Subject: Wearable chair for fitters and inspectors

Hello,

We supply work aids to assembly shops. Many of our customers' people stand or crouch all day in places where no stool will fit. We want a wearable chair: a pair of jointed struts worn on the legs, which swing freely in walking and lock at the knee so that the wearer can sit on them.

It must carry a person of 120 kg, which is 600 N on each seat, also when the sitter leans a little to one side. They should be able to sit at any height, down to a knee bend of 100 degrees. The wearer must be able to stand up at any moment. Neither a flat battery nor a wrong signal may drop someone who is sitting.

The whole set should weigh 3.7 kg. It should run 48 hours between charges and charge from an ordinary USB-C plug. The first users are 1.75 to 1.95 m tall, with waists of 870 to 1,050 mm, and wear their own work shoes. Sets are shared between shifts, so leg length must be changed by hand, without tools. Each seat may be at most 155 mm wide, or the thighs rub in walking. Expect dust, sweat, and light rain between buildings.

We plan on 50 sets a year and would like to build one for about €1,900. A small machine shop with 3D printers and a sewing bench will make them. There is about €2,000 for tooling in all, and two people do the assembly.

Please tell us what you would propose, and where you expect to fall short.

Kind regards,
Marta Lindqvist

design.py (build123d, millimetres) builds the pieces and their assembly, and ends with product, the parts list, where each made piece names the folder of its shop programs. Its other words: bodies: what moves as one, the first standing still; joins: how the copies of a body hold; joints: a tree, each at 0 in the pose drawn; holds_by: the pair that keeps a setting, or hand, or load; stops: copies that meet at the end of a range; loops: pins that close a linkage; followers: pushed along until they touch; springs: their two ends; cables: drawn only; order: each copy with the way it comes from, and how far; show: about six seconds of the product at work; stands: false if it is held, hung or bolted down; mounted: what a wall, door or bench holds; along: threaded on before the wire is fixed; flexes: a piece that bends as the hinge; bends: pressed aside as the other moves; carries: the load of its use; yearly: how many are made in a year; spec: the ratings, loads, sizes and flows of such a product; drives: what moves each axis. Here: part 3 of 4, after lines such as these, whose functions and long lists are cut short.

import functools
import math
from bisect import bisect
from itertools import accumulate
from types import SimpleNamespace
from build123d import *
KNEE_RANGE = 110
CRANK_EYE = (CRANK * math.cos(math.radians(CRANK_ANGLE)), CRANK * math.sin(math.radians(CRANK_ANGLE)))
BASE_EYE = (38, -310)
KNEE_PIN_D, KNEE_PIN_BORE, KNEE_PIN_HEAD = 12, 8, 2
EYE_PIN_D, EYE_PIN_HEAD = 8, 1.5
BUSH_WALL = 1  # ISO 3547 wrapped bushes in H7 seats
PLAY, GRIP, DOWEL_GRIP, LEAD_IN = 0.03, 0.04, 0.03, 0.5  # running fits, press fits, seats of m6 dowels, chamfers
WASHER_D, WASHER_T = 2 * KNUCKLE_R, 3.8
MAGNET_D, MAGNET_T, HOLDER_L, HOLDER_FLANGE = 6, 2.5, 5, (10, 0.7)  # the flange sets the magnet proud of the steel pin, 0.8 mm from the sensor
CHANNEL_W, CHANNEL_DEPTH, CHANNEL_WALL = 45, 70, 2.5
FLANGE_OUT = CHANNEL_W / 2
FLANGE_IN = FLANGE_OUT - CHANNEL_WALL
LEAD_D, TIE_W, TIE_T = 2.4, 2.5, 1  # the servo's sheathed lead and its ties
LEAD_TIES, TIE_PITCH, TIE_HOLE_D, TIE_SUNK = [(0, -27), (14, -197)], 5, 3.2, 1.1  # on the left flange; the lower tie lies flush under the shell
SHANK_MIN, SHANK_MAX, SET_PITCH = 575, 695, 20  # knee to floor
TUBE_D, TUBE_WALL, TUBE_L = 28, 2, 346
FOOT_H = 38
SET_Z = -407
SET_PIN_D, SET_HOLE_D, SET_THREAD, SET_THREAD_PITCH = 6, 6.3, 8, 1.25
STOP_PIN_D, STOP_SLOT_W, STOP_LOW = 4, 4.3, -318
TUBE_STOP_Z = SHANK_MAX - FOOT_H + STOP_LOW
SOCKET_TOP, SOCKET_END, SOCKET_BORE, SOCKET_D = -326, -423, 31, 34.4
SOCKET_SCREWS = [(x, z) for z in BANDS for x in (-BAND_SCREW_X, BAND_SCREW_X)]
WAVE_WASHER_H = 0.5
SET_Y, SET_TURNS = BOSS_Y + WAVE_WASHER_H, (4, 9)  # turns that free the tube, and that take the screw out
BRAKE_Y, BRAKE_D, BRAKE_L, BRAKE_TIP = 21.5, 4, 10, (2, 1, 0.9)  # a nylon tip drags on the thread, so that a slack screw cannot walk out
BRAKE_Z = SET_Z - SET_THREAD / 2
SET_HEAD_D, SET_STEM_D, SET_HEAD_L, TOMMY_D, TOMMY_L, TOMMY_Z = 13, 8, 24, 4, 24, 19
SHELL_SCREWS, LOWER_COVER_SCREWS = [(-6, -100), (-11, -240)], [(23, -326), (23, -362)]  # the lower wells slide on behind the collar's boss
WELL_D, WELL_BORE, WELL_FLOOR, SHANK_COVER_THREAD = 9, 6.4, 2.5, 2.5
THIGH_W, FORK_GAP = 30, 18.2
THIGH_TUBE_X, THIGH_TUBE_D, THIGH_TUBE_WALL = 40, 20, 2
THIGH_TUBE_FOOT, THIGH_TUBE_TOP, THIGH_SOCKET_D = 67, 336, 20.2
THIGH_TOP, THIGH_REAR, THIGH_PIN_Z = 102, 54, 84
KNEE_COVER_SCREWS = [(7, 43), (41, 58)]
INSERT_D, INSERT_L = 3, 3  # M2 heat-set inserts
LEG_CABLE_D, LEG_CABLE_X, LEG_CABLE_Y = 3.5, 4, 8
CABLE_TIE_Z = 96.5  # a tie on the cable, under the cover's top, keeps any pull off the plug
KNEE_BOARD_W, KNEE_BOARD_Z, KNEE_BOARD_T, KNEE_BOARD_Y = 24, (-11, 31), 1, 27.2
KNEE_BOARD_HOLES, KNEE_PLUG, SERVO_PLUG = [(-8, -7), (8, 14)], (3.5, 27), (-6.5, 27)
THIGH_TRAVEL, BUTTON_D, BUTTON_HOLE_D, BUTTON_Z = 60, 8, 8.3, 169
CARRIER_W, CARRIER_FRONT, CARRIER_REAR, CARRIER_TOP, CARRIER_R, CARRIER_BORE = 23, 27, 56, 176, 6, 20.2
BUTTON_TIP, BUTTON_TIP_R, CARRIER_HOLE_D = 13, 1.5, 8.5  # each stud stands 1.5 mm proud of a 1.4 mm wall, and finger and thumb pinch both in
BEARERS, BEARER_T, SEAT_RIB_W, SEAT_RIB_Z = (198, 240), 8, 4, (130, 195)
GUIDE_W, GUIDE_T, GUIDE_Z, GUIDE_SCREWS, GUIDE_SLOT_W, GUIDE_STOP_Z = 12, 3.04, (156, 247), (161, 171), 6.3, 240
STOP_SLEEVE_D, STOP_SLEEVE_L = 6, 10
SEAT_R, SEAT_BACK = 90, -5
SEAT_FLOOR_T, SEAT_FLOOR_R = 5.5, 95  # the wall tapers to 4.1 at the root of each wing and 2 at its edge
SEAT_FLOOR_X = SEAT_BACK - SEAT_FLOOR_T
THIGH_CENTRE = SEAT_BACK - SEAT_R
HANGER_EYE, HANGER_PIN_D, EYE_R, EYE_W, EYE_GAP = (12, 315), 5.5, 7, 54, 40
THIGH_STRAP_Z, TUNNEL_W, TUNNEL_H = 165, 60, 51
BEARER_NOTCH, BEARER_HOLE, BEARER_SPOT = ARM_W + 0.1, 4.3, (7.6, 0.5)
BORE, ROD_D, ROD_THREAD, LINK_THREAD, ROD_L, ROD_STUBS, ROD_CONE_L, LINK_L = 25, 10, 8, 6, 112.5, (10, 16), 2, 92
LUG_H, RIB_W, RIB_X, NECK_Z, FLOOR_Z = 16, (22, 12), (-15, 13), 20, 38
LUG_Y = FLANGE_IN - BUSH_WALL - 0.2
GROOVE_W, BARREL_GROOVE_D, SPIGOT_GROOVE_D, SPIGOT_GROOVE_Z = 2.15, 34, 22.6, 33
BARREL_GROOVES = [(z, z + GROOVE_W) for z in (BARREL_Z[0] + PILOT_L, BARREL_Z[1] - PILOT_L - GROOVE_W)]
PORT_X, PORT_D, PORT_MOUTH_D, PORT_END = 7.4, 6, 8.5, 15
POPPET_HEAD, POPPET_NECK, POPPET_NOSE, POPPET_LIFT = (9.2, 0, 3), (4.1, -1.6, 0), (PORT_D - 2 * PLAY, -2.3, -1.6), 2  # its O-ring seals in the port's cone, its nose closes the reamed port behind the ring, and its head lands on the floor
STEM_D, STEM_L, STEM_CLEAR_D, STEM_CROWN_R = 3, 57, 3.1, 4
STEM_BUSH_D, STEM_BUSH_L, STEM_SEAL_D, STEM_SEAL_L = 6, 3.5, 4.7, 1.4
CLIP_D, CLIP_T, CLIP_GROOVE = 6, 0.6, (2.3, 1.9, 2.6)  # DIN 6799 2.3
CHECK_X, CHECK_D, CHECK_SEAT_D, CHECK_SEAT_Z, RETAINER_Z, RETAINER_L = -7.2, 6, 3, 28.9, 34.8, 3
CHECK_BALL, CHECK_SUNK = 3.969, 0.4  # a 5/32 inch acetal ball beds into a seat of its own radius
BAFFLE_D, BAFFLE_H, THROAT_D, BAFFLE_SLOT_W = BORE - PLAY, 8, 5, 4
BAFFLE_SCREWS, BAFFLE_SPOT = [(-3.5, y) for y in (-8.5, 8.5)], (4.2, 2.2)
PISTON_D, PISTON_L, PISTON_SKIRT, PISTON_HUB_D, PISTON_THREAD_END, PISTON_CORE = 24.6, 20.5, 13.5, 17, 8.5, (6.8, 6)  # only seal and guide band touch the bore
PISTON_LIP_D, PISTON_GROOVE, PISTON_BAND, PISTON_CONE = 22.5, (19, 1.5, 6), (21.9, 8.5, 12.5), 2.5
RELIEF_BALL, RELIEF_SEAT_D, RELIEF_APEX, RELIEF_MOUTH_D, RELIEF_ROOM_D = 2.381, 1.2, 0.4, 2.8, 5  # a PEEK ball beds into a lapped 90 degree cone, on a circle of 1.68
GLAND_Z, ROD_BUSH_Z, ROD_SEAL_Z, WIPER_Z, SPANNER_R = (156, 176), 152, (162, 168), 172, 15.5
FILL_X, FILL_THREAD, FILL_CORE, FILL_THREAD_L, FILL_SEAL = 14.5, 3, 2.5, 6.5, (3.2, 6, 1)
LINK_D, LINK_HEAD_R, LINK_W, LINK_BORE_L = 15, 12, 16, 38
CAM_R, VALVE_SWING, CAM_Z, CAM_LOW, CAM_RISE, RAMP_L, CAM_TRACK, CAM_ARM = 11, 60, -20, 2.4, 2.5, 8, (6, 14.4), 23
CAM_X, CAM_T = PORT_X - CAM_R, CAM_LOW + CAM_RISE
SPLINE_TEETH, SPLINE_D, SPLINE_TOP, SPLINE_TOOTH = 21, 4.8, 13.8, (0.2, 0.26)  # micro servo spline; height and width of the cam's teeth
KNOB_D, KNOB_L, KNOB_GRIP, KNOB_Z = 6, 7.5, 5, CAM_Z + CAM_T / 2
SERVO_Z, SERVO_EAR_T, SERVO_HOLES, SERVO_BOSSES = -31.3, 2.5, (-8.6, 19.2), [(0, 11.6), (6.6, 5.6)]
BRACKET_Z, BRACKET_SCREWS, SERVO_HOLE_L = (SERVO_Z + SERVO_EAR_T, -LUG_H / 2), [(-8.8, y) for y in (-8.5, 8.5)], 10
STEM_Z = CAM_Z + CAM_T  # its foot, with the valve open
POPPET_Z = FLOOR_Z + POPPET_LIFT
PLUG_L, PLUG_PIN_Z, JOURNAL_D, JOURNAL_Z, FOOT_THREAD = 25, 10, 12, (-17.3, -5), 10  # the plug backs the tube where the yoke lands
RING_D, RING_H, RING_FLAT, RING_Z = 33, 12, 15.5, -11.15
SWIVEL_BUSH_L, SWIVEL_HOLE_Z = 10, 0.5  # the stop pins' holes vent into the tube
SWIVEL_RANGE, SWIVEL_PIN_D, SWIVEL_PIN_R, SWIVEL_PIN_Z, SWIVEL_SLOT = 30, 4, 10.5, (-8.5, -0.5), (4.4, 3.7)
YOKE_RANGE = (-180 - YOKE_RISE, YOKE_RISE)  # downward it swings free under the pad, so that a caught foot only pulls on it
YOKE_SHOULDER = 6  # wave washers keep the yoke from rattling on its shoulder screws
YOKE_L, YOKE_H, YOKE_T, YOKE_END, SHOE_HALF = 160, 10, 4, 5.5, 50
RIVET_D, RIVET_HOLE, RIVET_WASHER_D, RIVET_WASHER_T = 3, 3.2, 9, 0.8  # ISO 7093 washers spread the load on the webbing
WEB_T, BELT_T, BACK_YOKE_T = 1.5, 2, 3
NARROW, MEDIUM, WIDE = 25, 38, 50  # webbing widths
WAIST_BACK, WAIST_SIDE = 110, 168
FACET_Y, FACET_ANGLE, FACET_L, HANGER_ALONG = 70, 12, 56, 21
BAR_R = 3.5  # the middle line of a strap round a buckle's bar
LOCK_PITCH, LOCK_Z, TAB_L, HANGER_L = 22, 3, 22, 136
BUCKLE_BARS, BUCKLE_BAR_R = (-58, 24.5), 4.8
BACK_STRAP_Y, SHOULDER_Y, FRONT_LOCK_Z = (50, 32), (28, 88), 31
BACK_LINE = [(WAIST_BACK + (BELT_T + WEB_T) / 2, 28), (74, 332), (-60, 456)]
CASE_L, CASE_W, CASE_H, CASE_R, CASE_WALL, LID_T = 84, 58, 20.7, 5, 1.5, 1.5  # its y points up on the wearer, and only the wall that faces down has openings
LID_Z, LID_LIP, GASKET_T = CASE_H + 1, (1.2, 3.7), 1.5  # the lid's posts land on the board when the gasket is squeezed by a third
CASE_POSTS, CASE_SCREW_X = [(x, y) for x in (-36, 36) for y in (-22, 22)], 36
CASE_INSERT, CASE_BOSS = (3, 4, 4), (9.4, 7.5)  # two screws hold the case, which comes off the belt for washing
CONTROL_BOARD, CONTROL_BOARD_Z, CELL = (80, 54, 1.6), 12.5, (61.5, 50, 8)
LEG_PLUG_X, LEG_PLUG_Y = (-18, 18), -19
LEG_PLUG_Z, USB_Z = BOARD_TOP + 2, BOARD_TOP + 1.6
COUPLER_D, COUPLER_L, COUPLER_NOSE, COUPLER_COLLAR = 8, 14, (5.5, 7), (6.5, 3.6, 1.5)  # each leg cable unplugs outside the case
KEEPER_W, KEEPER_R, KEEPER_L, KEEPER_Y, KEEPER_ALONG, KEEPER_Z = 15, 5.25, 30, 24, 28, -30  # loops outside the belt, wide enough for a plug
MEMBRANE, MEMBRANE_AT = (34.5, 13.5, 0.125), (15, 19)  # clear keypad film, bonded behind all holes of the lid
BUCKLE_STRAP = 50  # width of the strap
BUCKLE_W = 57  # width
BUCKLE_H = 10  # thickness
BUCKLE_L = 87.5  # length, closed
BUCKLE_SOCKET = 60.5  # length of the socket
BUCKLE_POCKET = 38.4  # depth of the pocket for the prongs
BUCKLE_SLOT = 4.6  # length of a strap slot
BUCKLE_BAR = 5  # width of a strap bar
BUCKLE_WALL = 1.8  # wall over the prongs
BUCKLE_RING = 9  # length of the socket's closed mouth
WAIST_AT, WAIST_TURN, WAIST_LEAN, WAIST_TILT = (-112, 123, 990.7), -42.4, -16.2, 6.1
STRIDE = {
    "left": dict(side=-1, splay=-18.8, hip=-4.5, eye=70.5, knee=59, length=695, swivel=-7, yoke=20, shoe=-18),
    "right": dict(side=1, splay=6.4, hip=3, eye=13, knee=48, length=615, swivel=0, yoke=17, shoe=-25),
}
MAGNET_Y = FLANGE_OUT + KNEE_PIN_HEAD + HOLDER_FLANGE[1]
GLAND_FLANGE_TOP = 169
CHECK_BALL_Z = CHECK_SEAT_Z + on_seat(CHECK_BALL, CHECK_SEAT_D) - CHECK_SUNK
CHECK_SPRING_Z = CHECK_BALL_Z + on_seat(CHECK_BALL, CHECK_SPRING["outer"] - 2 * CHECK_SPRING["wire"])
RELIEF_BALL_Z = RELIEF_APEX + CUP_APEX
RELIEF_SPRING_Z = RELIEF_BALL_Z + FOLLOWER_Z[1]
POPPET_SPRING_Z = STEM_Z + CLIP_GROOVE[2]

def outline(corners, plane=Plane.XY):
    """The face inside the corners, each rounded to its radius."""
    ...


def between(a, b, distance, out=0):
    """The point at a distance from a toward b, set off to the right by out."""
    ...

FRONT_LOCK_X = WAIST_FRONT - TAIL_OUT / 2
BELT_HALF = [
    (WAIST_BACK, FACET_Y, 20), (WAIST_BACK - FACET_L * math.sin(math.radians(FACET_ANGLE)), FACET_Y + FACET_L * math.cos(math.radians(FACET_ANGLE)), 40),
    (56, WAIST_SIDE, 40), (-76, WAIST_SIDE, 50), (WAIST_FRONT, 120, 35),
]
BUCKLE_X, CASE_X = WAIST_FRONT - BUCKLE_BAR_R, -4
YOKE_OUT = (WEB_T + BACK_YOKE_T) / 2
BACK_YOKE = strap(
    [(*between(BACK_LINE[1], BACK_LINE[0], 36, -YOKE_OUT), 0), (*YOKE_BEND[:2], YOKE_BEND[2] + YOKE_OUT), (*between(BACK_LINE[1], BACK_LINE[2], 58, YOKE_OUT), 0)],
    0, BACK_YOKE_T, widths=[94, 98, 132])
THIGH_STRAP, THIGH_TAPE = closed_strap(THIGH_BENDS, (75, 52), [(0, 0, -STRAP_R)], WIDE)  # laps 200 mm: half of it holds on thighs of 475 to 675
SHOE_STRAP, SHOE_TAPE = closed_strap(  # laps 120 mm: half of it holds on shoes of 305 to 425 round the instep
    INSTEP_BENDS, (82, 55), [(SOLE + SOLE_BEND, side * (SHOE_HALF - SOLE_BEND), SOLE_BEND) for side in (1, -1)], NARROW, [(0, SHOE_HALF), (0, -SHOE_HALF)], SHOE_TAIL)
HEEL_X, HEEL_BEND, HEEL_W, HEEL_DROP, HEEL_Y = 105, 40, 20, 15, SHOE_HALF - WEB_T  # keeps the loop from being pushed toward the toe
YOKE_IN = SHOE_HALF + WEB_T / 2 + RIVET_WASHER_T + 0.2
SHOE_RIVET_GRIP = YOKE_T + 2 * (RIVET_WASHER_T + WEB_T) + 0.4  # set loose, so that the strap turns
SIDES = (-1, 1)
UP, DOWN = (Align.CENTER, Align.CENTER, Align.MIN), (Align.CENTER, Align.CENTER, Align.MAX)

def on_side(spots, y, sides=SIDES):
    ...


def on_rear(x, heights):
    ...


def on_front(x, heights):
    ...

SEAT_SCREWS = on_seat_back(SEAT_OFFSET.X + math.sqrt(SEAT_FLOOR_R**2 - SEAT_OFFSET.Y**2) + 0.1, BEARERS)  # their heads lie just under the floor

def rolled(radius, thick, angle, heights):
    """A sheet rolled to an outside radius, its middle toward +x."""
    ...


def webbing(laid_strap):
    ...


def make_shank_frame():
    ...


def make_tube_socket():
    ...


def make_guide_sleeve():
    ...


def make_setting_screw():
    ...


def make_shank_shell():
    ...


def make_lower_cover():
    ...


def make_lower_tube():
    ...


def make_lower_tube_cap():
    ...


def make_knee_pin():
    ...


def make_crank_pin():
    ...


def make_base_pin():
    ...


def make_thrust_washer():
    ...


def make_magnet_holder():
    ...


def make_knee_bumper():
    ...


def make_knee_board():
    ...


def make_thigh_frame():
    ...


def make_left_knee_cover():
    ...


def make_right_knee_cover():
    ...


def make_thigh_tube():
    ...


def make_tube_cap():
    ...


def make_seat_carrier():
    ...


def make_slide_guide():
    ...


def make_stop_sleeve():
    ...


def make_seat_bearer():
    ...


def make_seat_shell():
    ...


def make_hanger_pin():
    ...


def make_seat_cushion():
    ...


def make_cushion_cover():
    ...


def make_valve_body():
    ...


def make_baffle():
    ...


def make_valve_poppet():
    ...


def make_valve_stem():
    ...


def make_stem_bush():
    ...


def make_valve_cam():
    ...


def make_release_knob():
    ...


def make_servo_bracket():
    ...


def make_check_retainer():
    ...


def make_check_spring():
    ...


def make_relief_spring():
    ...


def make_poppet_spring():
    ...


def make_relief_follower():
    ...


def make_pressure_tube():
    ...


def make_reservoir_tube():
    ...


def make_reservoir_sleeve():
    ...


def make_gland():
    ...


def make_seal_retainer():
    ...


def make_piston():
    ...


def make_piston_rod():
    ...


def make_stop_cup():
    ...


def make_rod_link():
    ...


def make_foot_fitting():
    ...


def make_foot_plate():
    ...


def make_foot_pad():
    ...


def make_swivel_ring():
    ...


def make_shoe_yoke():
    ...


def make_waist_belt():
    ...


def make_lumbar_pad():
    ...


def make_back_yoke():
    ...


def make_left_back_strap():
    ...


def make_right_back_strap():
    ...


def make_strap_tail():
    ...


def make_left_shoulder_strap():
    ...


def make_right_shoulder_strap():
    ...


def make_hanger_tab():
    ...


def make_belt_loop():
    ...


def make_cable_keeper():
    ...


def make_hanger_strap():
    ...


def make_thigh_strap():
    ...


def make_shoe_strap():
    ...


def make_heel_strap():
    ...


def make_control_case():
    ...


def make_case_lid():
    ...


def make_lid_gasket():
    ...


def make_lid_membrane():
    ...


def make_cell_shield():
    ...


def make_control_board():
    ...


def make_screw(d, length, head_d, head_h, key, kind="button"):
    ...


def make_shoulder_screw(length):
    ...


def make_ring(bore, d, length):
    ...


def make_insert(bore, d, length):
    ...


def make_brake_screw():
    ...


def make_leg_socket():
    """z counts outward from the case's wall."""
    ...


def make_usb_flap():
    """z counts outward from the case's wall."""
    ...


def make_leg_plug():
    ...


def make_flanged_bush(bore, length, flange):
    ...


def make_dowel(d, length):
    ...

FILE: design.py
def make_spring_pin(length):
    with BuildPart() as pin:
        Cylinder(STOP_PIN_D / 2, length, align=DOWN)
        chamfer(pin.edges().filter_by(GeomType.CIRCLE), 0.75, 0.4)
        Hole(STOP_PIN_D / 2 - 0.8)
        Box(0.48, STOP_PIN_D, length, align=(Align.CENTER, Align.MAX, Align.MAX), mode=Mode.SUBTRACT)
    return pin.part


def make_circlip(groove, thick, width, lug, gap):
    with BuildPart() as clip:
        with BuildSketch():
            Circle(groove / 2 + width)
            with Locations([(side * (gap + lug) / 2, -groove / 2 - 0.3 * lug) for side in SIDES]):
                Circle(0.55 * lug)
                Circle(0.2 * lug, mode=Mode.SUBTRACT)
            Circle(groove / 2, mode=Mode.SUBTRACT)
            Rectangle(gap, groove + lug, align=(Align.CENTER, Align.MAX), mode=Mode.SUBTRACT)
        extrude(amount=thick)
    return clip.part


def make_e_clip():
    with BuildPart() as clip:
        with BuildSketch():
            Circle(CLIP_D / 2)
            Circle(CLIP_GROOVE[0] / 2, mode=Mode.SUBTRACT)
            Rectangle(CLIP_D, 1.94, align=(Align.MIN, Align.CENTER), mode=Mode.SUBTRACT)
        extrude(amount=CLIP_T)
    return clip.part


def make_o_ring(bore, cord):
    with BuildPart() as ring:
        Torus((bore + cord) / 2, cord / 2)
    return ring.part


def make_ball(d):
    with BuildPart() as ball:
        Sphere(d / 2)
    return ball.part


def make_rod_seal():
    with BuildPart() as seal:
        revolve(outline([(5.2, 0), (8.8, 0), (8.8, 2), (9.15, 4.1), (8.5, 5), (7.8, 5), (7, 2.8), (6.2, 5), (5.5, 5), (4.8, 4.1), (5.2, 2)], Plane.XZ), Axis.Z)
    return seal.part


def make_piston_seal():
    with BuildPart() as seal:
        revolve(outline([(9.65, 0), (12.35, 0), (12.35, 1.6), (12.85, 3.3), (12.15, 4), (11.6, 4), (11, 2.2), (10.4, 4), (9.85, 4), (9.15, 3.3), (9.65, 1.6)], Plane.XZ), Axis.Z)
    return seal.part


def make_wiper():
    with BuildPart() as wiper:
        revolve(outline([(6, 0), (8, 0), (8, 4), (6.4, 4), (5.5, 5.5), (4.95, 5.5), (6, 3)], Plane.XZ), Axis.Z)
    return wiper.part


def make_rivet(grip):
    r, head_r, head_h, dome = RIVET_D / 2, 2.63, 1.8, 1.7
    with BuildPart() as rivet:
        revolve(outline([(0, -grip - head_h), (head_r, -grip - head_h, dome), (head_r, -grip), (r, -grip), (r, 0), (head_r, 0), (head_r, head_h, dome), (0, head_h)], Plane.XZ), Axis.Z)
    return rivet.part


def make_rivet_washer():
    with BuildPart() as washer:
        Cylinder(RIVET_WASHER_D / 2, RIVET_WASHER_T, align=UP)
        fillet(washer.edges().filter_by(GeomType.CIRCLE).sort_by(Axis.Z)[-1], 0.2 * RIVET_WASHER_T)
        Hole(RIVET_HOLE / 2)
    return washer.part


def make_servo_case():
    middle = sum(SERVO_HOLES) / 2
    with BuildPart() as case:
        with BuildSketch(Plane.XY.offset(-15.9)):
            with Locations((middle, 0)):
                RectangleRounded(22.8, 12.2, 0.6)
        extrude(amount=22.7)
        with BuildSketch():
            with Locations((middle, 0)):
                RectangleRounded(32.3, 12.2, 1)
            with Locations([(x, 0) for x in SERVO_HOLES]):
                Circle(2.1 / 2, mode=Mode.SUBTRACT)
        extrude(amount=SERVO_EAR_T)
        for x, d in SERVO_BOSSES:
            with Locations((x, 0)):
                Cylinder(d / 2, 10.8, align=UP)
        with Locations((0, 0, 10.8)):
            Hole(5.2 / 2, 2)
    return case.part


def make_servo_output():
    with BuildPart() as output:
        with Locations((0, 0, SPLINE_TOP)):
            Cylinder(SPLINE_D / 2, 5, align=DOWN)
            Hole(2 / 2, 4)
            with PolarLocations(SPLINE_D / 2, SPLINE_TEETH):
                Box(0.48, 0.3, 2.6, align=DOWN, mode=Mode.SUBTRACT)
    return output.part


def make_snap_button():
    leaf = math.sqrt((THIGH_TUBE_D - 2 * THIGH_TUBE_WALL) ** 2 - 9**2) / 2 - 0.05  # its edges bear on the tube's bore
    half = [(6, leaf - 0.6), (6, leaf), (-6, leaf), (-36, 2.4, 1.9)]
    inner = [(-35.4, 1.85, 1.3), (-6, leaf - 0.6)]
    with BuildPart() as clip:
        extrude(outline(inner + half + [(x, -z, *r) for x, z, *r in (inner + half)[::-1]], Plane.XZ), 4.5, both=True)
        for side in SIDES:
            revolve(outline([(0, side * leaf), (BUTTON_D / 2, side * leaf), (BUTTON_D / 2, side * BUTTON_TIP, BUTTON_TIP_R), (0, side * BUTTON_TIP)], Plane.XZ), Axis.Z)
    return clip.part


def make_ladder_lock():
    with BuildPart() as lock:
        with BuildSketch():
            with Locations((LOCK_PITCH / 2, 0)):
                RectangleRounded(LOCK_PITCH + 9, MEDIUM + 8, 2)
                Rectangle(2 * LOCK_PITCH, MEDIUM + 1, mode=Mode.SUBTRACT)
                Rectangle(9, MEDIUM + 1)
        extrude(amount=3.5, both=True)
        with Locations([Pos(x, 0) * Rot(X=90) for x in (0, LOCK_PITCH)]):
            Cylinder(BAR_R - WEB_T / 2 - 0.05, MEDIUM + 1)
    return lock.part


def make_buckle_socket():
    deep = BUCKLE_POCKET
    with BuildPart() as socket:
        with BuildSketch():
            with Locations((-BUCKLE_SOCKET / 2, 0)):
                RectangleRounded(BUCKLE_SOCKET, BUCKLE_W, 0.1 * BUCKLE_W)
            for side in (-1, 1):  # bays where fingers reach the prongs
                with Locations((-BUCKLE_RING - 0.45 * (deep - BUCKLE_RING), side * BUCKLE_W * 0.62)):
                    Ellipse(0.42 * (deep - BUCKLE_RING), 0.27 * BUCKLE_W, mode=Mode.SUBTRACT)
        extrude(amount=BUCKLE_H)
        with BuildSketch(Plane.XZ):  # side view: thinner towards the strap
            Polygon((0, 0), (0, BUCKLE_H), (-deep * 0.7, BUCKLE_H), (-BUCKLE_SOCKET, 0.72 * BUCKLE_H), (-BUCKLE_SOCKET, 0.28 * BUCKLE_H), (-deep * 0.7, 0), align=None)
        extrude(amount=BUCKLE_W, both=True, mode=Mode.INTERSECT)
        fillet(socket.faces().sort_by(Axis.Z)[-1].edges() + socket.faces().sort_by(Axis.Z)[0].edges(), 0.06 * BUCKLE_H)
        with Locations((-deep / 2, 0, BUCKLE_H / 2)):
            Box(deep, 0.84 * BUCKLE_W, BUCKLE_H - 2 * BUCKLE_WALL, mode=Mode.SUBTRACT)
        with Locations((-BUCKLE_RING - 0.43 * (deep - BUCKLE_RING), 0, BUCKLE_H / 2)):  # the windows at the sides
            Box(0.86 * (deep - BUCKLE_RING), BUCKLE_W + 1, BUCKLE_H - 2 * BUCKLE_WALL, mode=Mode.SUBTRACT)
        with Locations(*[(-BUCKLE_SOCKET + BUCKLE_BAR + BUCKLE_SLOT / 2 + k * (BUCKLE_BAR + BUCKLE_SLOT), 0) for k in (0, 1)]):
            Box(BUCKLE_SLOT, BUCKLE_STRAP + 1, 3 * BUCKLE_H, mode=Mode.SUBTRACT)
    return socket.part


def make_buckle_plug():
    tip, base = BUCKLE_POCKET - 1, BUCKLE_L - BUCKLE_SOCKET
    arm, thick = 0.42 * BUCKLE_W - 0.2, 0.09 * BUCKLE_W
    with BuildPart() as plug:
        with BuildSketch(Plane.XY.offset(BUCKLE_WALL + 0.2)):
            for side in (-1, 1):  # prongs, each with a shoulder behind the socket's mouth
                with BuildLine():
                    Polyline((1, side * (arm - thick)), (1, side * arm), (-BUCKLE_RING - 0.2, side * arm), (-BUCKLE_RING - 0.2, side * BUCKLE_W / 2))
                    Spline((-BUCKLE_RING - 0.2, side * BUCKLE_W / 2), (-0.5 * (BUCKLE_RING + tip), side * 0.47 * BUCKLE_W), (-tip, side * 0.24 * BUCKLE_W))
                    Polyline((-tip, side * 0.24 * BUCKLE_W), (-tip, side * 0.17 * BUCKLE_W), (-0.5 * (BUCKLE_RING + tip), side * (arm - thick)), (1, side * (arm - thick)))
                make_face()
            with Locations((1 - tip * 0.42, 0)):
                Rectangle(tip * 0.84, 0.12 * BUCKLE_W)  # the guide between them
        extrude(amount=BUCKLE_H - 2 * BUCKLE_WALL - 0.4)
        with BuildSketch(Plane.XZ):  # side view of the half that stays outside
            Polygon((0.1, 0), (0.1, BUCKLE_H), (0.2 * base, BUCKLE_H), (base, 0.7 * BUCKLE_H), (base, 0.3 * BUCKLE_H), (0.2 * base, 0), align=None)
        extrude(amount=BUCKLE_W / 2, both=True)
        fillet(plug.edges().group_by(Axis.X)[-1].filter_by(Axis.Z), 0.1 * BUCKLE_W)
        with Locations(*[(base - BUCKLE_BAR - BUCKLE_SLOT / 2 - k * (BUCKLE_BAR + BUCKLE_SLOT), 0) for k in (0, 1)]):
            Box(BUCKLE_SLOT, BUCKLE_STRAP + 1, 3 * BUCKLE_H, mode=Mode.SUBTRACT)
    return plug.part


def make_cable_tie():
    r = LEG_CABLE_D / 2
    with BuildPart() as tie:
        with BuildSketch():
            Circle(r + 1)
            Rectangle(r + 1, r + 1, align=(Align.MAX, Align.MAX))
            Circle(r, mode=Mode.SUBTRACT)
        extrude(amount=2.5 / 2, both=True)
        with BuildSketch():
            with Locations((-r - 0.5, -r - 0.1)):
                RectangleRounded(5, 3.6, 1, align=(Align.CENTER, Align.MAX))
        extrude(amount=4.7 / 2, both=True)
    return tie.part


def make_lead_tie(span):
    """A tie through two holes, drawn round flange and lead; its head lies toward +y."""
    with BuildPart() as tie:
        with BuildSketch():
            with Locations((0, -span / 2)):
                RectangleRounded(TIE_PITCH + TIE_T, span + 2 * TIE_T, TIE_T)
                Rectangle(TIE_PITCH - TIE_T, span, mode=Mode.SUBTRACT)
        extrude(amount=TIE_W / 2, both=True)
        with BuildSketch():
            RectangleRounded(5, 3.6, 1, align=(Align.CENTER, Align.MIN))
        extrude(amount=4.7 / 2, both=True)
    return tie.part


def make_slab(length, width, thick):
    with BuildPart() as slab:
        with BuildSketch():
            RectangleRounded(length, width, 2)
        extrude(amount=thick)
    return slab.part



WAIST = Pos(WAIST_AT) * Rot(Z=WAIST_TURN) * Rot(Y=WAIST_LEAN) * Rot(X=WAIST_TILT)
CASE = WAIST * Plane((CASE_X, WAIST_SIDE + BELT_T / 2, 0), (-1, 0, 0), (0, 1, 0)).location
FACING_FRONT = Plane((0, 0, 0), (0, 1, 0), (-1, 0, 0)).location
BUCKLE = WAIST * Pos(BUCKLE_X, -sum(BUCKLE_BARS) / 2) * FACING_FRONT * Pos(Z=-BUCKLE_H / 2)
TO_RIGHT, TO_LEFT = Rot(X=-90), Rot(X=90)
ON_YOKE = WAIST * TO_LEFT * Plane(between(BACK_LINE[1], BACK_LINE[0], 36, -2 * YOKE_OUT), BACK_YOKE.runs[0].ahead, (0, 0, -1)).location
COUPLERS = [CASE * Pos(x, -CASE_W / 2, LEG_PLUG_Z) * TO_LEFT for x in LEG_PLUG_X[::-1]]
HIP_FACET = [corner[:2] for corner in BELT_HALF[1:3]]
ON_HIP = Plane(between(*HIP_FACET, KEEPER_ALONG), (Vector(HIP_FACET[1]) - Vector(HIP_FACET[0])).rotate(Axis.Z, -90), (0, 0, 1)).location
KEEPERS = [WAIST * spot * Pos((BELT_T + WEB_T) / 2 + KEEPER_R, 0, KEEPER_Z) for spot in (ON_HIP, Pos(WAIST_BACK, KEEPER_Y), Pos(WAIST_BACK, -KEEPER_Y))]


def lock_line(knee):
    """Length and lean of the lock cylinder at a knee angle."""
    reach = Vector(CRANK_EYE[0], 0, CRANK_EYE[1]).rotate(Axis.Y, knee) - Vector(BASE_EYE[0], 0, BASE_EYE[1])
    return reach.length, math.degrees(math.atan2(reach.X, reach.Z))


def posed(name, pose):
    leg = SimpleNamespace(name=name, pose=pose, side=pose["side"], number=(pose["side"] + 3) // 2)
    leg.outward = Rot(Z=90 - 90 * leg.side)
    leg.buckle = WAIST * Pos(WAIST_BACK, leg.side * FACET_Y) * Rot(Z=leg.side * FACET_ANGLE) * Pos((BELT_T + WEB_T) / 2 + BAR_R, leg.side * HANGER_ALONG, LOCK_Z) * Rot(X=pose["splay"])
    leg.hanger = leg.buckle * Pos(Z=-LOCK_PITCH) * Rot(Y=pose["hip"])
    leg.eye = leg.hanger * Pos(Z=-HANGER_L) * Rot(Y=pose["eye"])
    leg.thigh = leg.eye * Pos(-HANGER_EYE[0], 0, -HANGER_EYE[1])
    leg.shank = leg.thigh * Rot(Y=-pose["knee"])
    leg.span, lean = lock_line(pose["knee"])
    leg.barrel = leg.shank * Pos(BASE_EYE[0], 0, BASE_EYE[1]) * Rot(Y=lean)
    leg.port = leg.barrel * Pos(PORT_X, 0)
    leg.bracket = leg.barrel * Pos(CAM_X, 0)
    leg.valve = leg.bracket * Rot(Z=-VALVE_SWING / 2)
    leg.servo = leg.bracket * Pos(Z=SERVO_Z)
    leg.link = leg.barrel * Pos(Z=leg.span)
    leg.piston = leg.link * Pos(Z=-LINK_L - ROD_L - PISTON_L)
    leg.tube = leg.shank * Pos(Z=FOOT_H - pose["length"])
    leg.swivel = leg.tube * Pos(Z=RING_Z) * Rot(Z=pose["swivel"])
    leg.yoke = leg.swivel * Rot(Y=pose["yoke"])
    leg.shoe = leg.yoke * Pos(-YOKE_L, 0) * Rot(Y=pose["shoe"])
    leg.setting = leg.shank * leg.outward * Pos(0, SET_Y, SET_Z) * TO_RIGHT
    leg.brake = leg.shank * leg.outward * Pos(0, BRAKE_Y, BRAKE_Z) * Rot(X=180)
    leg.button = leg.thigh * Plane((THIGH_TUBE_X, 0, BUTTON_Z), (0, 0, 1), (0, 1, 0)).location
    return leg


LEFT, RIGHT = LEGS = [posed(name, pose) for name, pose in STRIDE.items()]


def both(frame, piece, *places):
    """The copies of a piece at its places on each leg, left first."""
    return [getattr(leg, frame) * place * piece for leg in LEGS for place in places or [Pos()]]


def several(frame, piece, places):
    return [frame * place * piece for place in places]


if __name__ == "__main__":
    tube_socket, lower_tube = make_tube_socket(), make_lower_tube()
    eye_bush, eye_circlip = make_flanged_bush(EYE_PIN_D, 7.5, 15), make_circlip(7.6, 0.8, 1.3, 3, 1.8)
    cover_screw, long_cover_screw = make_screw(SHANK_COVER_THREAD, 5, 4.7, 1.4, 1.5), make_screw(3, 8, 5.7, 1.65, 2)
    rivet_washer, ladder_lock = make_rivet_washer(), make_ladder_lock()
    assembly = Compound(children=[
        WAIST * make_waist_belt(),  # Waist belt-1
        WAIST * Pos(WAIST_BACK - BELT_T / 2, 0) * FACING_FRONT * make_lumbar_pad(),  # Lumbar pad-1
        BUCKLE * make_buckle_socket(),  # Belt buckle socket-1
        BUCKLE * make_buckle_plug(),  # Belt buckle plug-1
        WAIST * TO_LEFT * make_left_back_strap(),  # Left back strap-1
        WAIST * TO_LEFT * make_right_back_strap(),  # Right back strap-1
        WAIST * TO_LEFT * make_back_yoke(),  # Back yoke-1
        *several(ON_YOKE, make_strap_tail(), [Pos(Z=side * BACK_STRAP_Y[1]) for side in SIDES]),  # Strap tail
        WAIST * TO_LEFT * make_left_shoulder_strap(),  # Left shoulder strap-1
        WAIST * TO_LEFT * make_right_shoulder_strap(),  # Right shoulder strap-1
        *both("buckle", ladder_lock, Rot(Y=90)),  # Ladder lock
        *several(WAIST, ladder_lock, [Pos(FRONT_LOCK_X, side * SHOULDER_Y[1], FRONT_LOCK_Z) * Rot(Y=-90) for side in SIDES]),  # Ladder lock
        *both("buckle", make_hanger_tab(), TO_LEFT * Rot(Z=-90)),  # Hanger tab
        *several(WAIST, make_belt_loop(), [Pos(FRONT_LOCK_X, side * SHOULDER_Y[1]) * TO_LEFT for side in SIDES]),  # Belt loop
        *both("hanger", make_hanger_strap(), TO_RIGHT * Rot(Z=90)),  # Hanger strap
        CASE * make_control_case(),  # Control case-1
        CASE * Pos(Z=CASE_WALL) * make_slab(*CELL),  # Battery-1
        CASE * Pos(Z=CASE_WALL + CELL[2]) * make_cell_shield(),  # Cell shield-1
        CASE * Pos(Z=CONTROL_BOARD_Z) * make_control_board(),  # Control board-1
        CASE * Pos(Z=LID_Z) * make_case_lid(),  # Case lid-1
        CASE * Pos(Z=LID_Z - GASKET_T) * make_lid_gasket(),  # Lid gasket-1
        CASE * Pos(*MEMBRANE_AT, LID_Z - MEMBRANE[2]) * make_lid_membrane(),  # Lid membrane-1
        CASE * Pos(0, -CASE_W / 2, USB_Z) * TO_LEFT * make_usb_flap(),  # USB flap-1
        *several(CASE, make_screw(2.9, 19, 5.5, 2.4, 2), [Pos(x, y, LID_Z + LID_T) for x, y in CASE_POSTS]),  # Lid screw
        *several(CASE, make_insert(*CASE_INSERT), [Pos(side * CASE_SCREW_X, 0) * Rot(X=180) for side in SIDES]),  # Case insert
        *several(CASE, long_cover_screw, [Pos(side * CASE_SCREW_X, 0, -BELT_T - RIVET_WASHER_T) * Rot(X=180) for side in SIDES]),  # Case screw
        *several(Pos(), make_leg_socket(), COUPLERS),  # Leg cable socket
        *several(Pos(), make_leg_plug(), [coupler * Pos(Z=COUPLER_L) for coupler in COUPLERS]),  # Leg cable plug
        *several(Pos(), make_cable_keeper(), [keeper * TO_LEFT * Rot(Z=-90) for keeper in KEEPERS]),  # Cable keeper

        *both("thigh", make_seat_shell()),  # Seat shell
        *both("eye", make_hanger_pin(), TO_RIGHT),  # Hanger pin
        *both("thigh", make_seat_cushion(), Pos(SEAT_FLOOR_X - SEAT_FLOOR_R, 0)),  # Seat cushion
        *both("thigh", make_cushion_cover(), Pos(SEAT_FLOOR_X - SEAT_FLOOR_R, 0)),  # Cushion cover
        *both("thigh", make_thigh_strap(), Pos(THIGH_CENTRE, 0, THIGH_STRAP_Z)),  # Thigh strap
        *both("thigh", webbing(THIGH_TAPE), Pos(THIGH_CENTRE, 0, THIGH_STRAP_Z)),  # Thigh strap fastener
        *both("thigh", make_seat_carrier()),  # Seat carrier
        *both("thigh", make_seat_bearer(), *[Pos(Z=z) for z in BEARERS]),  # Seat bearer
        *both("thigh", make_screw(4, 25, 7, 4, 3, "cap"), *on_front(SEAT_BACK + BEARER_SPOT[1], BEARERS)),  # Bearer screw
        *both("thigh", make_screw(4, 12, 9, 0, 2.5, "countersunk"), *SEAT_SCREWS),  # Seat screw
        *both("thigh", make_slide_guide(), Pos(CARRIER_REAR + GUIDE_T, 0) * Rot(Y=-90)),  # Slide guide
        *both("thigh", long_cover_screw, *on_rear(CARRIER_REAR + GUIDE_T, GUIDE_SCREWS)),  # Guide screw

        *both("thigh", make_thigh_frame()),  # Thigh frame
        *both("thigh", make_thigh_tube(), Pos(THIGH_TUBE_X, 0)),  # Thigh tube
        *both("thigh", make_tube_cap(), Pos(THIGH_TUBE_X, 0, THIGH_TUBE_TOP)),  # Tube cap
        *both("thigh", make_spring_pin(THIGH_W), Pos(THIGH_TUBE_X, THIGH_W / 2, THIGH_PIN_Z) * TO_RIGHT),  # Thigh tube pin
        *both("button", make_snap_button()),  # Spring button
        *both("thigh", make_stop_sleeve(), *on_rear(THIGH_TUBE_X + THIGH_TUBE_D / 2, [GUIDE_STOP_Z])),  # Stop sleeve
        *both("thigh", make_screw(4, 30, 7.6, 2.2, 2.5), *on_rear(THIGH_TUBE_X + THIGH_TUBE_D / 2 + STOP_SLEEVE_L, [GUIDE_STOP_Z])),  # Slide stop screw
        *both("thigh", make_flanged_bush(KNEE_PIN_D, 7, 20), *on_side([(0, 0)], THIGH_W / 2)),  # Knee bush
        *both("thigh", make_crank_pin(), *on_side([CRANK_EYE], THIGH_W / 2, [1])),  # Crank pin
        *both("thigh", eye_circlip, *on_side([CRANK_EYE], THIGH_W / 2 + 0.15, [-1])),  # Crank pin circlip
        *both("thigh", make_left_knee_cover()),  # Left knee cover
        *both("thigh", make_right_knee_cover()),  # Right knee cover
        *both("thigh", long_cover_screw, *on_side(KNEE_COVER_SCREWS, THIGH_W / 2 + WELL_FLOOR)),  # Knee cover screw
        *both("thigh", make_knee_board(), Pos(0, KNEE_BOARD_Y + KNEE_BOARD_T) * TO_LEFT),  # Knee board
        *both("thigh", make_cable_tie(), Pos(LEG_CABLE_X, LEG_CABLE_Y, CABLE_TIE_Z)),  # Cable tie
        *both("thigh", make_insert(2, INSERT_D, INSERT_L), *[Pos(x, KNEE_BOARD_Y + KNEE_BOARD_T, z) * TO_LEFT for x, z in KNEE_BOARD_HOLES]),  # Knee board insert
        *both("thigh", make_screw(2, 4, 3.8, 2, 1.5, "cap"), *[Pos(x, KNEE_BOARD_Y, z) * TO_LEFT for x, z in KNEE_BOARD_HOLES]),  # Knee board screw

        *both("shank", make_shank_frame()),  # Shank frame
        *both("shank", make_knee_pin(), Pos(0, FLANGE_OUT) * TO_RIGHT),  # Knee pin
        *both("shank", make_circlip(11.5, 1, 1.6, 3.4, 3.3), Pos(0, -FLANGE_OUT - 0.15) * TO_LEFT),  # Knee pin circlip
        *both("shank", make_thrust_washer(), *on_side([(0, 0)], FLANGE_IN - WASHER_T)),  # Thrust washer
        *both("shank", make_magnet_holder(), Pos(0, MAGNET_Y) * TO_RIGHT),  # Magnet holder
        *both("shank", make_dowel(MAGNET_D, MAGNET_T), Pos(0, MAGNET_Y - MAGNET_T) * TO_RIGHT),  # Angle magnet
        *both("shank", make_base_pin(), *on_side([BASE_EYE], FLANGE_OUT, [1])),  # Base pin
        *both("shank", eye_circlip, on_side([BASE_EYE], FLANGE_OUT + 0.15, [-1])[0] * Rot(Z=-90)),  # Base pin circlip
        *[leg.shank * leg.outward * tube_socket for leg in LEGS],  # Tube socket
        *both("shank", make_guide_sleeve(), Pos(Z=SOCKET_TOP), Pos(Z=SOCKET_END) * Rot(X=180)),  # Guide sleeve
        *both("shank", make_screw(4, 8, 7.6, 2.2, 2.5), *on_side(SOCKET_SCREWS, FLANGE_OUT)),  # Socket screw
        *both("shank", make_shank_shell()),  # Shank shell
        *both("shank", make_lower_cover()),  # Lower cover
        *both("shank", cover_screw, *on_side(SHELL_SCREWS + LOWER_COVER_SCREWS, FLANGE_OUT + WELL_FLOOR)),  # Shank cover screw
        *both("shank", make_lead_tie(CHANNEL_WALL + LEAD_D), Pos(LEAD_TIES[0][0], -FLANGE_IN, LEAD_TIES[0][1])),  # Upper lead tie
        *both("shank", make_lead_tie(CHANNEL_WALL + LEAD_D - TIE_SUNK), Pos(LEAD_TIES[1][0], LEAD_D - FLANGE_IN, LEAD_TIES[1][1])),  # Lower lead tie
        *both("brake", make_brake_screw()),  # Setting brake screw
        *both("brake", make_dowel(BRAKE_TIP[0], sum(BRAKE_TIP[1:]))),  # Setting brake tip
        *both("setting", make_ring(8.4, 16, WAVE_WASHER_H), Pos(Z=-WAVE_WASHER_H)),  # Setting wave washer
        *both("setting", make_setting_screw()),  # Setting screw
        *both("setting", make_dowel(TOMMY_D, TOMMY_L), Pos(0, -TOMMY_L / 2, TOMMY_Z) * TO_RIGHT),  # Tommy bar

        *both("barrel", make_valve_body()),  # Valve body
        *both("barrel", eye_bush, *on_side([(0, 0)], LUG_Y)),  # Base eye bush
        *both("barrel", make_ball(CHECK_BALL), Pos(CHECK_X, 0, CHECK_BALL_Z)),  # Check ball
        *both("barrel", make_check_spring(), Pos(CHECK_X, 0, CHECK_SPRING_Z)),  # Check spring
        *both("barrel", make_check_retainer(), Pos(CHECK_X, 0, RETAINER_Z)),  # Check retainer
        *both("barrel", make_baffle(), Pos(Z=FLOOR_Z)),  # Baffle

        *both("barrel", make_screw(2, 10, 3.8, 2, 1.5, "cap"), *[Pos(x, y, FLOOR_Z + BAFFLE_H - BAFFLE_SPOT[1]) for x, y in BAFFLE_SCREWS]),  # Baffle screw
        *both("port", make_o_ring(STEM_D, 1), Pos(Z=STEM_BUSH_L + (STEM_SEAL_L - LUG_H) / 2)),  # Stem seal
        *both("port", make_stem_bush(), Pos(Z=-LUG_H / 2)),  # Stem bush
        *both("barrel", make_o_ring(22.5, 1.5), Pos(Z=SPIGOT_GROOVE_Z + GROOVE_W / 2)),  # Pressure tube seal
        *both("barrel", make_o_ring(BARREL_GROOVE_D, 1.5), *[Pos(Z=sum(groove) / 2) for groove in BARREL_GROOVES]),  # Reservoir seal
        *both("barrel", make_pressure_tube()),  # Pressure tube
        *both("barrel", make_reservoir_sleeve()),  # Reservoir sleeve
        *both("barrel", make_reservoir_tube()),  # Reservoir tube
        *both("barrel", make_gland()),  # Gland
        *both("barrel", make_seal_retainer()),  # Seal retainer
        *both("barrel", make_ring(ROD_D, 12, 10), Pos(Z=ROD_BUSH_Z)),  # Rod bush
        *both("barrel", make_rod_seal(), Pos(Z=ROD_SEAL_Z[1]) * Rot(X=180)),  # Rod seal
        *both("barrel", make_wiper(), Pos(Z=WIPER_Z)),  # Rod wiper
        *both("barrel", make_ring(*FILL_SEAL), Pos(FILL_X, 0, GLAND_FLANGE_TOP)),  # Fill washer
        *both("barrel", make_screw(FILL_THREAD, 6, 5.7, 1.65, 2), Pos(FILL_X, 0, GLAND_FLANGE_TOP + FILL_SEAL[2])),  # Fill screw
        *both("bracket", make_servo_bracket()),  # Servo bracket
        *both("bracket", make_screw(2, 25, 3.8, 2, 1.5, "cap"), *[Pos(x, y, BRACKET_Z[0]) * Rot(X=180) for x, y in BRACKET_SCREWS]),  # Bracket screw
        *both("servo", make_servo_case()),  # Valve servo
        *both("servo", make_screw(2, 8, 3.8, 2, 1.5, "cap"), *[Pos(x, 0) * Rot(X=180) for x in SERVO_HOLES]),  # Servo screw
        *both("valve", make_servo_output(), Pos(Z=SERVO_Z)),  # Valve servo output
        *both("valve", make_valve_cam(), Pos(Z=CAM_Z)),  # Valve cam
        *both("valve", make_screw(2, 3, 6.5, 1.4, 1.3), Pos(Z=SERVO_Z + SPLINE_TOP)),  # Horn screw
        *both("valve", make_release_knob(), *on_rear(CAM_ARM, [KNOB_Z])),  # Release knob
        *both("valve", make_screw(2, 10, 3.8, 2, 1.5, "cap"), *on_rear(CAM_ARM + KNOB_GRIP, [KNOB_Z])),  # Knob screw
        *both("port", make_valve_stem(), Pos(Z=STEM_Z)),  # Valve stem
        *both("port", make_valve_poppet(), Pos(Z=POPPET_Z)),  # Valve poppet
        *both("port", make_o_ring(4, 1.5), Pos(Z=POPPET_Z + POPPET_NECK[1] / 2)),  # Poppet seal
        *both("port", make_poppet_spring(), Pos(Z=POPPET_SPRING_Z)),  # Poppet spring
        *both("port", make_e_clip(), Pos(Z=POPPET_SPRING_Z - CLIP_T) * Rot(Z=180)),  # Stem clip
        *both("piston", make_piston()),  # Piston
        *both("piston", make_piston_seal(), Pos(Z=PISTON_GROOVE[2]) * Rot(X=180)),  # Piston seal
        *both("piston", rolled(BORE / 2 - PLAY, (BORE - PISTON_BAND[0]) / 2 - PLAY, 350, (PISTON_BAND[1], PISTON_BAND[2] - 0.1))),  # Piston guide band
        *both("piston", make_knee_bumper(), Pos(Z=PISTON_L)),  # Knee bumper
        *both("piston", make_ball(RELIEF_BALL), Pos(Z=RELIEF_BALL_Z)),  # Relief ball
        *both("piston", make_relief_follower(), Pos(Z=RELIEF_BALL_Z)),  # Relief follower
        *both("piston", make_relief_spring(), Pos(Z=RELIEF_SPRING_Z)),  # Relief spring
        *both("piston", make_piston_rod(), Pos(Z=PISTON_L)),  # Piston rod
        *both("link", make_stop_cup(), Pos(Z=-LINK_L)),  # Stop cup
        *both("link", make_rod_link()),  # Rod link
        *both("link", eye_bush, *on_side([(0, 0)], LINK_W / 2)),  # Rod eye bush

        *[leg.tube * leg.outward * lower_tube for leg in LEGS],  # Lower tube
        *both("tube", make_lower_tube_cap(), Pos(Z=TUBE_L)),  # Lower tube cap
        *both("tube", make_dowel(STOP_PIN_D, CHANNEL_W), Pos(0, -FLANGE_OUT, TUBE_STOP_Z) * TO_RIGHT),  # Tube stop pin
        *both("tube", make_foot_fitting()),  # Foot fitting
        *both("tube", make_spring_pin(TUBE_D), Pos(0, TUBE_D / 2, PLUG_PIN_Z) * TO_RIGHT),  # Foot pin
        *both("tube", make_dowel(SWIVEL_PIN_D, 8), *[Pos(side * SWIVEL_PIN_R, 0, SWIVEL_PIN_Z[0]) for side in SIDES]),  # Swivel stop pin
        *both("tube", make_foot_plate()),  # Foot plate
        *both("tube", make_foot_pad()),  # Foot pad
        *both("swivel", make_swivel_ring()),  # Swivel ring
        *both("swivel", make_ring(JOURNAL_D, JOURNAL_D + 2 * BUSH_WALL, SWIVEL_BUSH_L), Pos(Z=-RING_H / 2)),  # Swivel bush
        *both("swivel", make_shoulder_screw(YOKE_SHOULDER), *on_side([(0, 0)], RING_FLAT)),  # Yoke screw
        *both("swivel", make_ring(5.3, 10, WAVE_WASHER_H), *on_side([(0, 0)], RING_FLAT)),  # Yoke wave washer
        *both("yoke", make_shoe_yoke()),  # Shoe yoke
        *both("shoe", make_shoe_strap(), Rot(Y=-90)),  # Shoe strap
        *both("shoe", webbing(SHOE_TAPE), Rot(Y=-90)),  # Shoe strap fastener
        *both("shoe", make_heel_strap(), Rot(Y=HEEL_DROP)),  # Heel strap
        *both("shoe", make_rivet(SHOE_RIVET_GRIP), *on_side([(0, 0)], YOKE_IN + YOKE_T + 0.2)),  # Shoe rivet
        *both("shoe", rivet_washer, *on_side([(0, 0)], SHOE_HALF + WEB_T / 2), *on_side([(0, 0)], HEEL_Y - WEB_T / 2 - RIVET_WASHER_T)),  # Rivet washer
        *several(CASE, rivet_washer, [Pos(side * CASE_SCREW_X, 0, -BELT_T - RIVET_WASHER_T) for side in SIDES]),  # Rivet washer
    ])


def at(frame, *point):
    return [round(v, 3) for v in (frame * Pos(*point)).position]


def way(frame, *direction):
    return [round(v, 6) for v in ((frame * Pos(*direction)).position - frame.position).normalized()]


def copies(leg, name, count):
    """The names of a leg's copies of a piece that it has count of."""
    return [f"{name}-{(leg.number - 1) * count + k + 1}" for k in range(count)]


def one(leg, *names):
    return [f"{name}-{leg.number}" for name in names]


def made(material, finish, *names, **more):
    return {name: {"folder": name.lower().replace(" ", "_"), "material": material, "finish": finish, **more} for name in names}


def unit(name, material, finish, grams, **more):
    return {"bought": name, "material": material, "finish": finish, "grams": grams, **more}


def leg_bodies(leg):
    members = {
        "hanger": one(leg, "Hanger strap"),
        "seat": one(leg, "Seat shell", "Hanger pin", "Seat cushion", "Cushion cover", "Thigh strap", "Thigh strap fastener", "Seat carrier", "Slide guide")
        + copies(leg, "Seat bearer", 2) + copies(leg, "Bearer screw", 2) + copies(leg, "Seat screw", 4) + copies(leg, "Guide screw", 2),
        "thigh": one(leg, "Thigh frame", "Thigh tube", "Tube cap", "Thigh tube pin", "Spring button", "Stop sleeve", "Slide stop screw", "Crank pin", "Crank pin circlip", "Left knee cover", "Right knee cover", "Knee board")
        + copies(leg, "Knee bush", 2) + copies(leg, "Knee cover screw", 4) + copies(leg, "Knee board insert", 2) + copies(leg, "Knee board screw", 2) + one(leg, "Cable tie"),
        "shank": one(leg, "Shank frame", "Knee pin", "Knee pin circlip", "Magnet holder", "Angle magnet", "Base pin", "Base pin circlip", "Tube socket", "Shank shell", "Lower cover")
        + one(leg, "Upper lead tie", "Lower lead tie", "Setting brake screw", "Setting brake tip", "Setting wave washer")
        + copies(leg, "Thrust washer", 2) + copies(leg, "Guide sleeve", 2) + copies(leg, "Socket screw", 8) + copies(leg, "Shank cover screw", 8),
        "setting screw": one(leg, "Setting screw", "Tommy bar"),
        "barrel": one(leg, "Valve body", "Check ball", "Check spring", "Check retainer", "Stem seal", "Pressure tube seal", "Pressure tube", "Reservoir sleeve", "Reservoir tube", "Gland", "Seal retainer", "Rod bush", "Rod seal", "Rod wiper", "Valve servo")
        + one(leg, "Stem bush", "Poppet spring", "Fill washer", "Fill screw", "Servo bracket", "Baffle") + copies(leg, "Baffle screw", 2)
        + copies(leg, "Base eye bush", 2) + copies(leg, "Reservoir seal", 2) + copies(leg, "Bracket screw", 2) + copies(leg, "Servo screw", 2),
        "cam": one(leg, "Valve servo output", "Valve cam", "Horn screw", "Release knob", "Knob screw"),
        "poppet": one(leg, "Valve stem", "Valve poppet", "Poppet seal", "Stem clip"),
        "rod": one(leg, "Piston", "Piston seal", "Piston guide band", "Knee bumper", "Relief ball", "Relief follower", "Relief spring", "Piston rod", "Stop cup", "Rod link") + copies(leg, "Rod eye bush", 2),
        "tube": one(leg, "Lower tube", "Lower tube cap", "Tube stop pin", "Foot fitting", "Foot pin", "Foot plate", "Foot pad") + copies(leg, "Swivel stop pin", 2),
        "swivel ring": one(leg, "Swivel ring", "Swivel bush") + copies(leg, "Yoke screw", 2) + copies(leg, "Yoke wave washer", 2),
        "yoke": one(leg, "Shoe yoke"),
        "shoe strap": one(leg, "Shoe strap", "Shoe strap fastener", "Heel strap") + copies(leg, "Shoe rivet", 2) + copies(leg, "Rivet washer", 4),
    }
    return {f"{leg.name} {name}": names for name, names in members.items()}


def leg_joints(leg):
    def joint(name, kind, on, moves, frame, axis, span, now=0, **more):
        return {"name": f"{leg.name} {name}", "type": kind, "on": on if on == "harness" else f"{leg.name} {on}", "moves": f"{leg.name} {moves}",
                "at": at(frame), "axis": way(frame, *axis), **({"range": [end - now for end in span]} if span else {}), **more}

    pose, y, z = leg.pose, (0, 1, 0), (0, 0, 1)
    return [
        joint("hanger swing", "hinge", "harness", "hanger", leg.hanger, y, (-10, 20), pose["hip"], slack=True),
        joint("hip", "hinge", "hanger", "seat", leg.eye, y, (-30, 110), pose["eye"], holds_by="load"),
        joint("thigh length", "slide", "seat", "thigh", leg.thigh * Pos(THIGH_TUBE_X, 0, (THIGH_TOP + CARRIER_TOP) / 2), (0, 0, -1), (0, THIGH_TRAVEL),
              holds_by=one(leg, "Spring button", "Seat carrier")),
        # In sitting the oil that the poppet shuts in under the piston holds the knee; in walking the seals only drag
        joint("knee", "hinge", "thigh", "shank", leg.thigh, (0, -1, 0), (0, KNEE_RANGE), pose["knee"], holds_by=one(leg, "Piston seal", "Pressure tube")),
        joint("lock swing", "hinge", "shank", "barrel", leg.barrel, y, (-2.5, 2.5), lock_line(pose["knee"])[1]),
        joint("lock stroke", "slide", "barrel", "rod", leg.barrel * Pos(Z=ROD_BUSH_Z), z, (lock_line(KNEE_RANGE)[0], lock_line(0)[0]), leg.span),
        joint("valve", "hinge", "barrel", "cam", leg.valve * Pos(Z=CAM_Z), z, (0, VALVE_SWING)),
        joint("poppet", "slide", "barrel", "poppet", leg.port, z, (0, POPPET_LIFT), POPPET_LIFT),
        joint("setting", "screw", "shank", "setting screw", leg.setting, z, (0, 360 * SET_TURNS[1]), pitch=SET_THREAD_PITCH, comes_out=True,
              holds_by=one(leg, "Setting brake tip", "Setting screw")),
        joint("shank length", "slide", "shank", "tube", leg.shank * Pos(Z=SET_Z), (0, 0, -1), (SHANK_MIN, SHANK_MAX), pose["length"],
              holds_by=one(leg, "Setting screw", "Lower tube"), after={f"{leg.name} setting": 360 * SET_TURNS[0]}),
        joint("shoe swivel", "hinge", "tube", "swivel ring", leg.swivel, z, (-SWIVEL_RANGE, SWIVEL_RANGE), pose["swivel"], holds_by="hand"),
        joint("shoe pitch", "hinge", "swivel ring", "yoke", leg.yoke, y, YOKE_RANGE, pose["yoke"], holds_by=[copies(leg, "Yoke wave washer", 2)[0], *one(leg, "Shoe yoke")],
              after={f"{leg.name} shoe pivot": -HEEL_DROP - pose["shoe"]}),
        joint("shoe pivot", "hinge", "yoke", "shoe strap", leg.shoe, y, None, holds_by="hand"),
    ]


def leg_stops(leg):
    ends = [
        ("knee", -leg.pose["knee"], "Knee bumper", "Seal retainer"), ("knee", KNEE_RANGE - leg.pose["knee"], "Stop cup", "Gland"),
        ("thigh length", 0, "Thigh frame", "Seat carrier"), ("thigh length", THIGH_TRAVEL, "Stop sleeve", "Slide guide"),
        ("poppet", -POPPET_LIFT, "Valve poppet", "Valve body"),
        *[("shoe pitch", end - leg.pose["yoke"], "Shoe yoke", "Lower tube") for end in YOKE_RANGE],
        *[("shank length", end - leg.pose["length"], "Tube stop pin", "Shank frame") for end in (SHANK_MIN, SHANK_MAX)],
    ]
    ends = [(name, value, one(leg, *pair)) for name, value, *pair in ends]
    ends += [("shoe swivel", side * SWIVEL_RANGE - leg.pose["swivel"], [pin, *one(leg, "Swivel ring")]) for side, pin in zip(SIDES, copies(leg, "Swivel stop pin", 2))]
    return [{"joint": f"{leg.name} {name}", "at": value, "between": pair} for name, value, pair in ends]


def leg_joins(leg):
    single = [
        ("Hanger tab", "Ladder lock", "sew"),  # a loop sewn round the lock's fixed bar
        ("Hanger pin", "Seat shell", "glue"), ("Seat cushion", "Seat shell", "glue"), ("Cushion cover", "Seat cushion", "glue"),
        ("Thigh strap", "Seat shell", "tie"),  # runs round the seat through a tunnel in its spine
        ("Thigh strap fastener", "Thigh strap", "sew"), ("Shoe strap fastener", "Shoe strap", "sew"),  # a hook half and a loop half, one sewn to each end
        ("Heel strap", "Shoe strap", "sew"), ("Upper lead tie", "Shank frame", "tie"), ("Lower lead tie", "Shank frame", "tie"),
        ("Tube cap", "Thigh tube", "glue"), ("Thigh tube", "Thigh frame", "glue"),
        ("Thigh tube pin", "Thigh frame", "press"), ("Thigh tube pin", "Thigh tube", "press"), ("Spring button", "Thigh tube", "snap"),
        ("Knee bumper", "Piston rod", "press"), ("Knee pin", "Shank frame", "press"), ("Magnet holder", "Knee pin", "glue"), ("Angle magnet", "Magnet holder", "glue"),
        ("Tommy bar", "Setting screw", "press"), ("Check retainer", "Valve body", "press"), ("Reservoir sleeve", "Pressure tube", "glue"),
        ("Rod bush", "Seal retainer", "press"), ("Rod seal", "Gland", "press"), ("Swivel bush", "Swivel ring", "press"),
        ("Rod wiper", "Gland", "press"), ("Valve stem", "Valve poppet", "press"), ("Stem bush", "Valve body", "press"),
        ("Lower tube cap", "Lower tube", "glue"), ("Tube stop pin", "Lower tube", "press"), ("Foot pin", "Lower tube", "press"), ("Foot pin", "Foot fitting", "press"), ("Foot pad", "Foot plate", "glue"),
    ]
    paired = [
        ("Knee bush", "Thigh frame", "press"), ("Base eye bush", "Valve body", "press"), ("Rod eye bush", "Rod link", "press"), ("Guide sleeve", "Tube socket", "snap"),
        ("Swivel stop pin", "Foot fitting", "press"),
        ("Knee board insert", "Right knee cover", "press"),  # melted in
    ]
    back, shoulder, front_lock = f"{leg.name.title()} back strap-1", f"{leg.name.title()} shoulder strap-1", f"Ladder lock-{leg.number + 2}"
    hanger_tab, belt_loop = one(leg, "Hanger tab", "Belt loop")
    seams = [(back, "Waist belt-1"), (back, "Back yoke-1"), (f"Strap tail-{leg.number}", "Back yoke-1"),
             (shoulder, front_lock),  # reeved through the lock, which grips it at the length that is set
             (shoulder, "Back yoke-1"), (belt_loop, front_lock), (hanger_tab, "Waist belt-1")]
    return ([[*one(leg, a, b), how] for a, b, how in single] + [[copy, *one(leg, b), how] for a, b, how in paired for copy in copies(leg, a, 2)]
            + [[a, b, "sew"] for a, b in seams])


def put(names, frame=None, direction=None, travel=40):
    return {"put": names, "from": way(frame, *direction), "travel": travel} if frame else {"put": names}


def threaded(names):
    return {"put": names, "in_place": "threaded"}


ABOVE, BELOW, BEHIND, AHEAD, FROM_LEFT, FROM_RIGHT = (0, 0, 1), (0, 0, -1), (1, 0, 0), (-1, 0, 0), (0, -1, 0), (0, 1, 0)
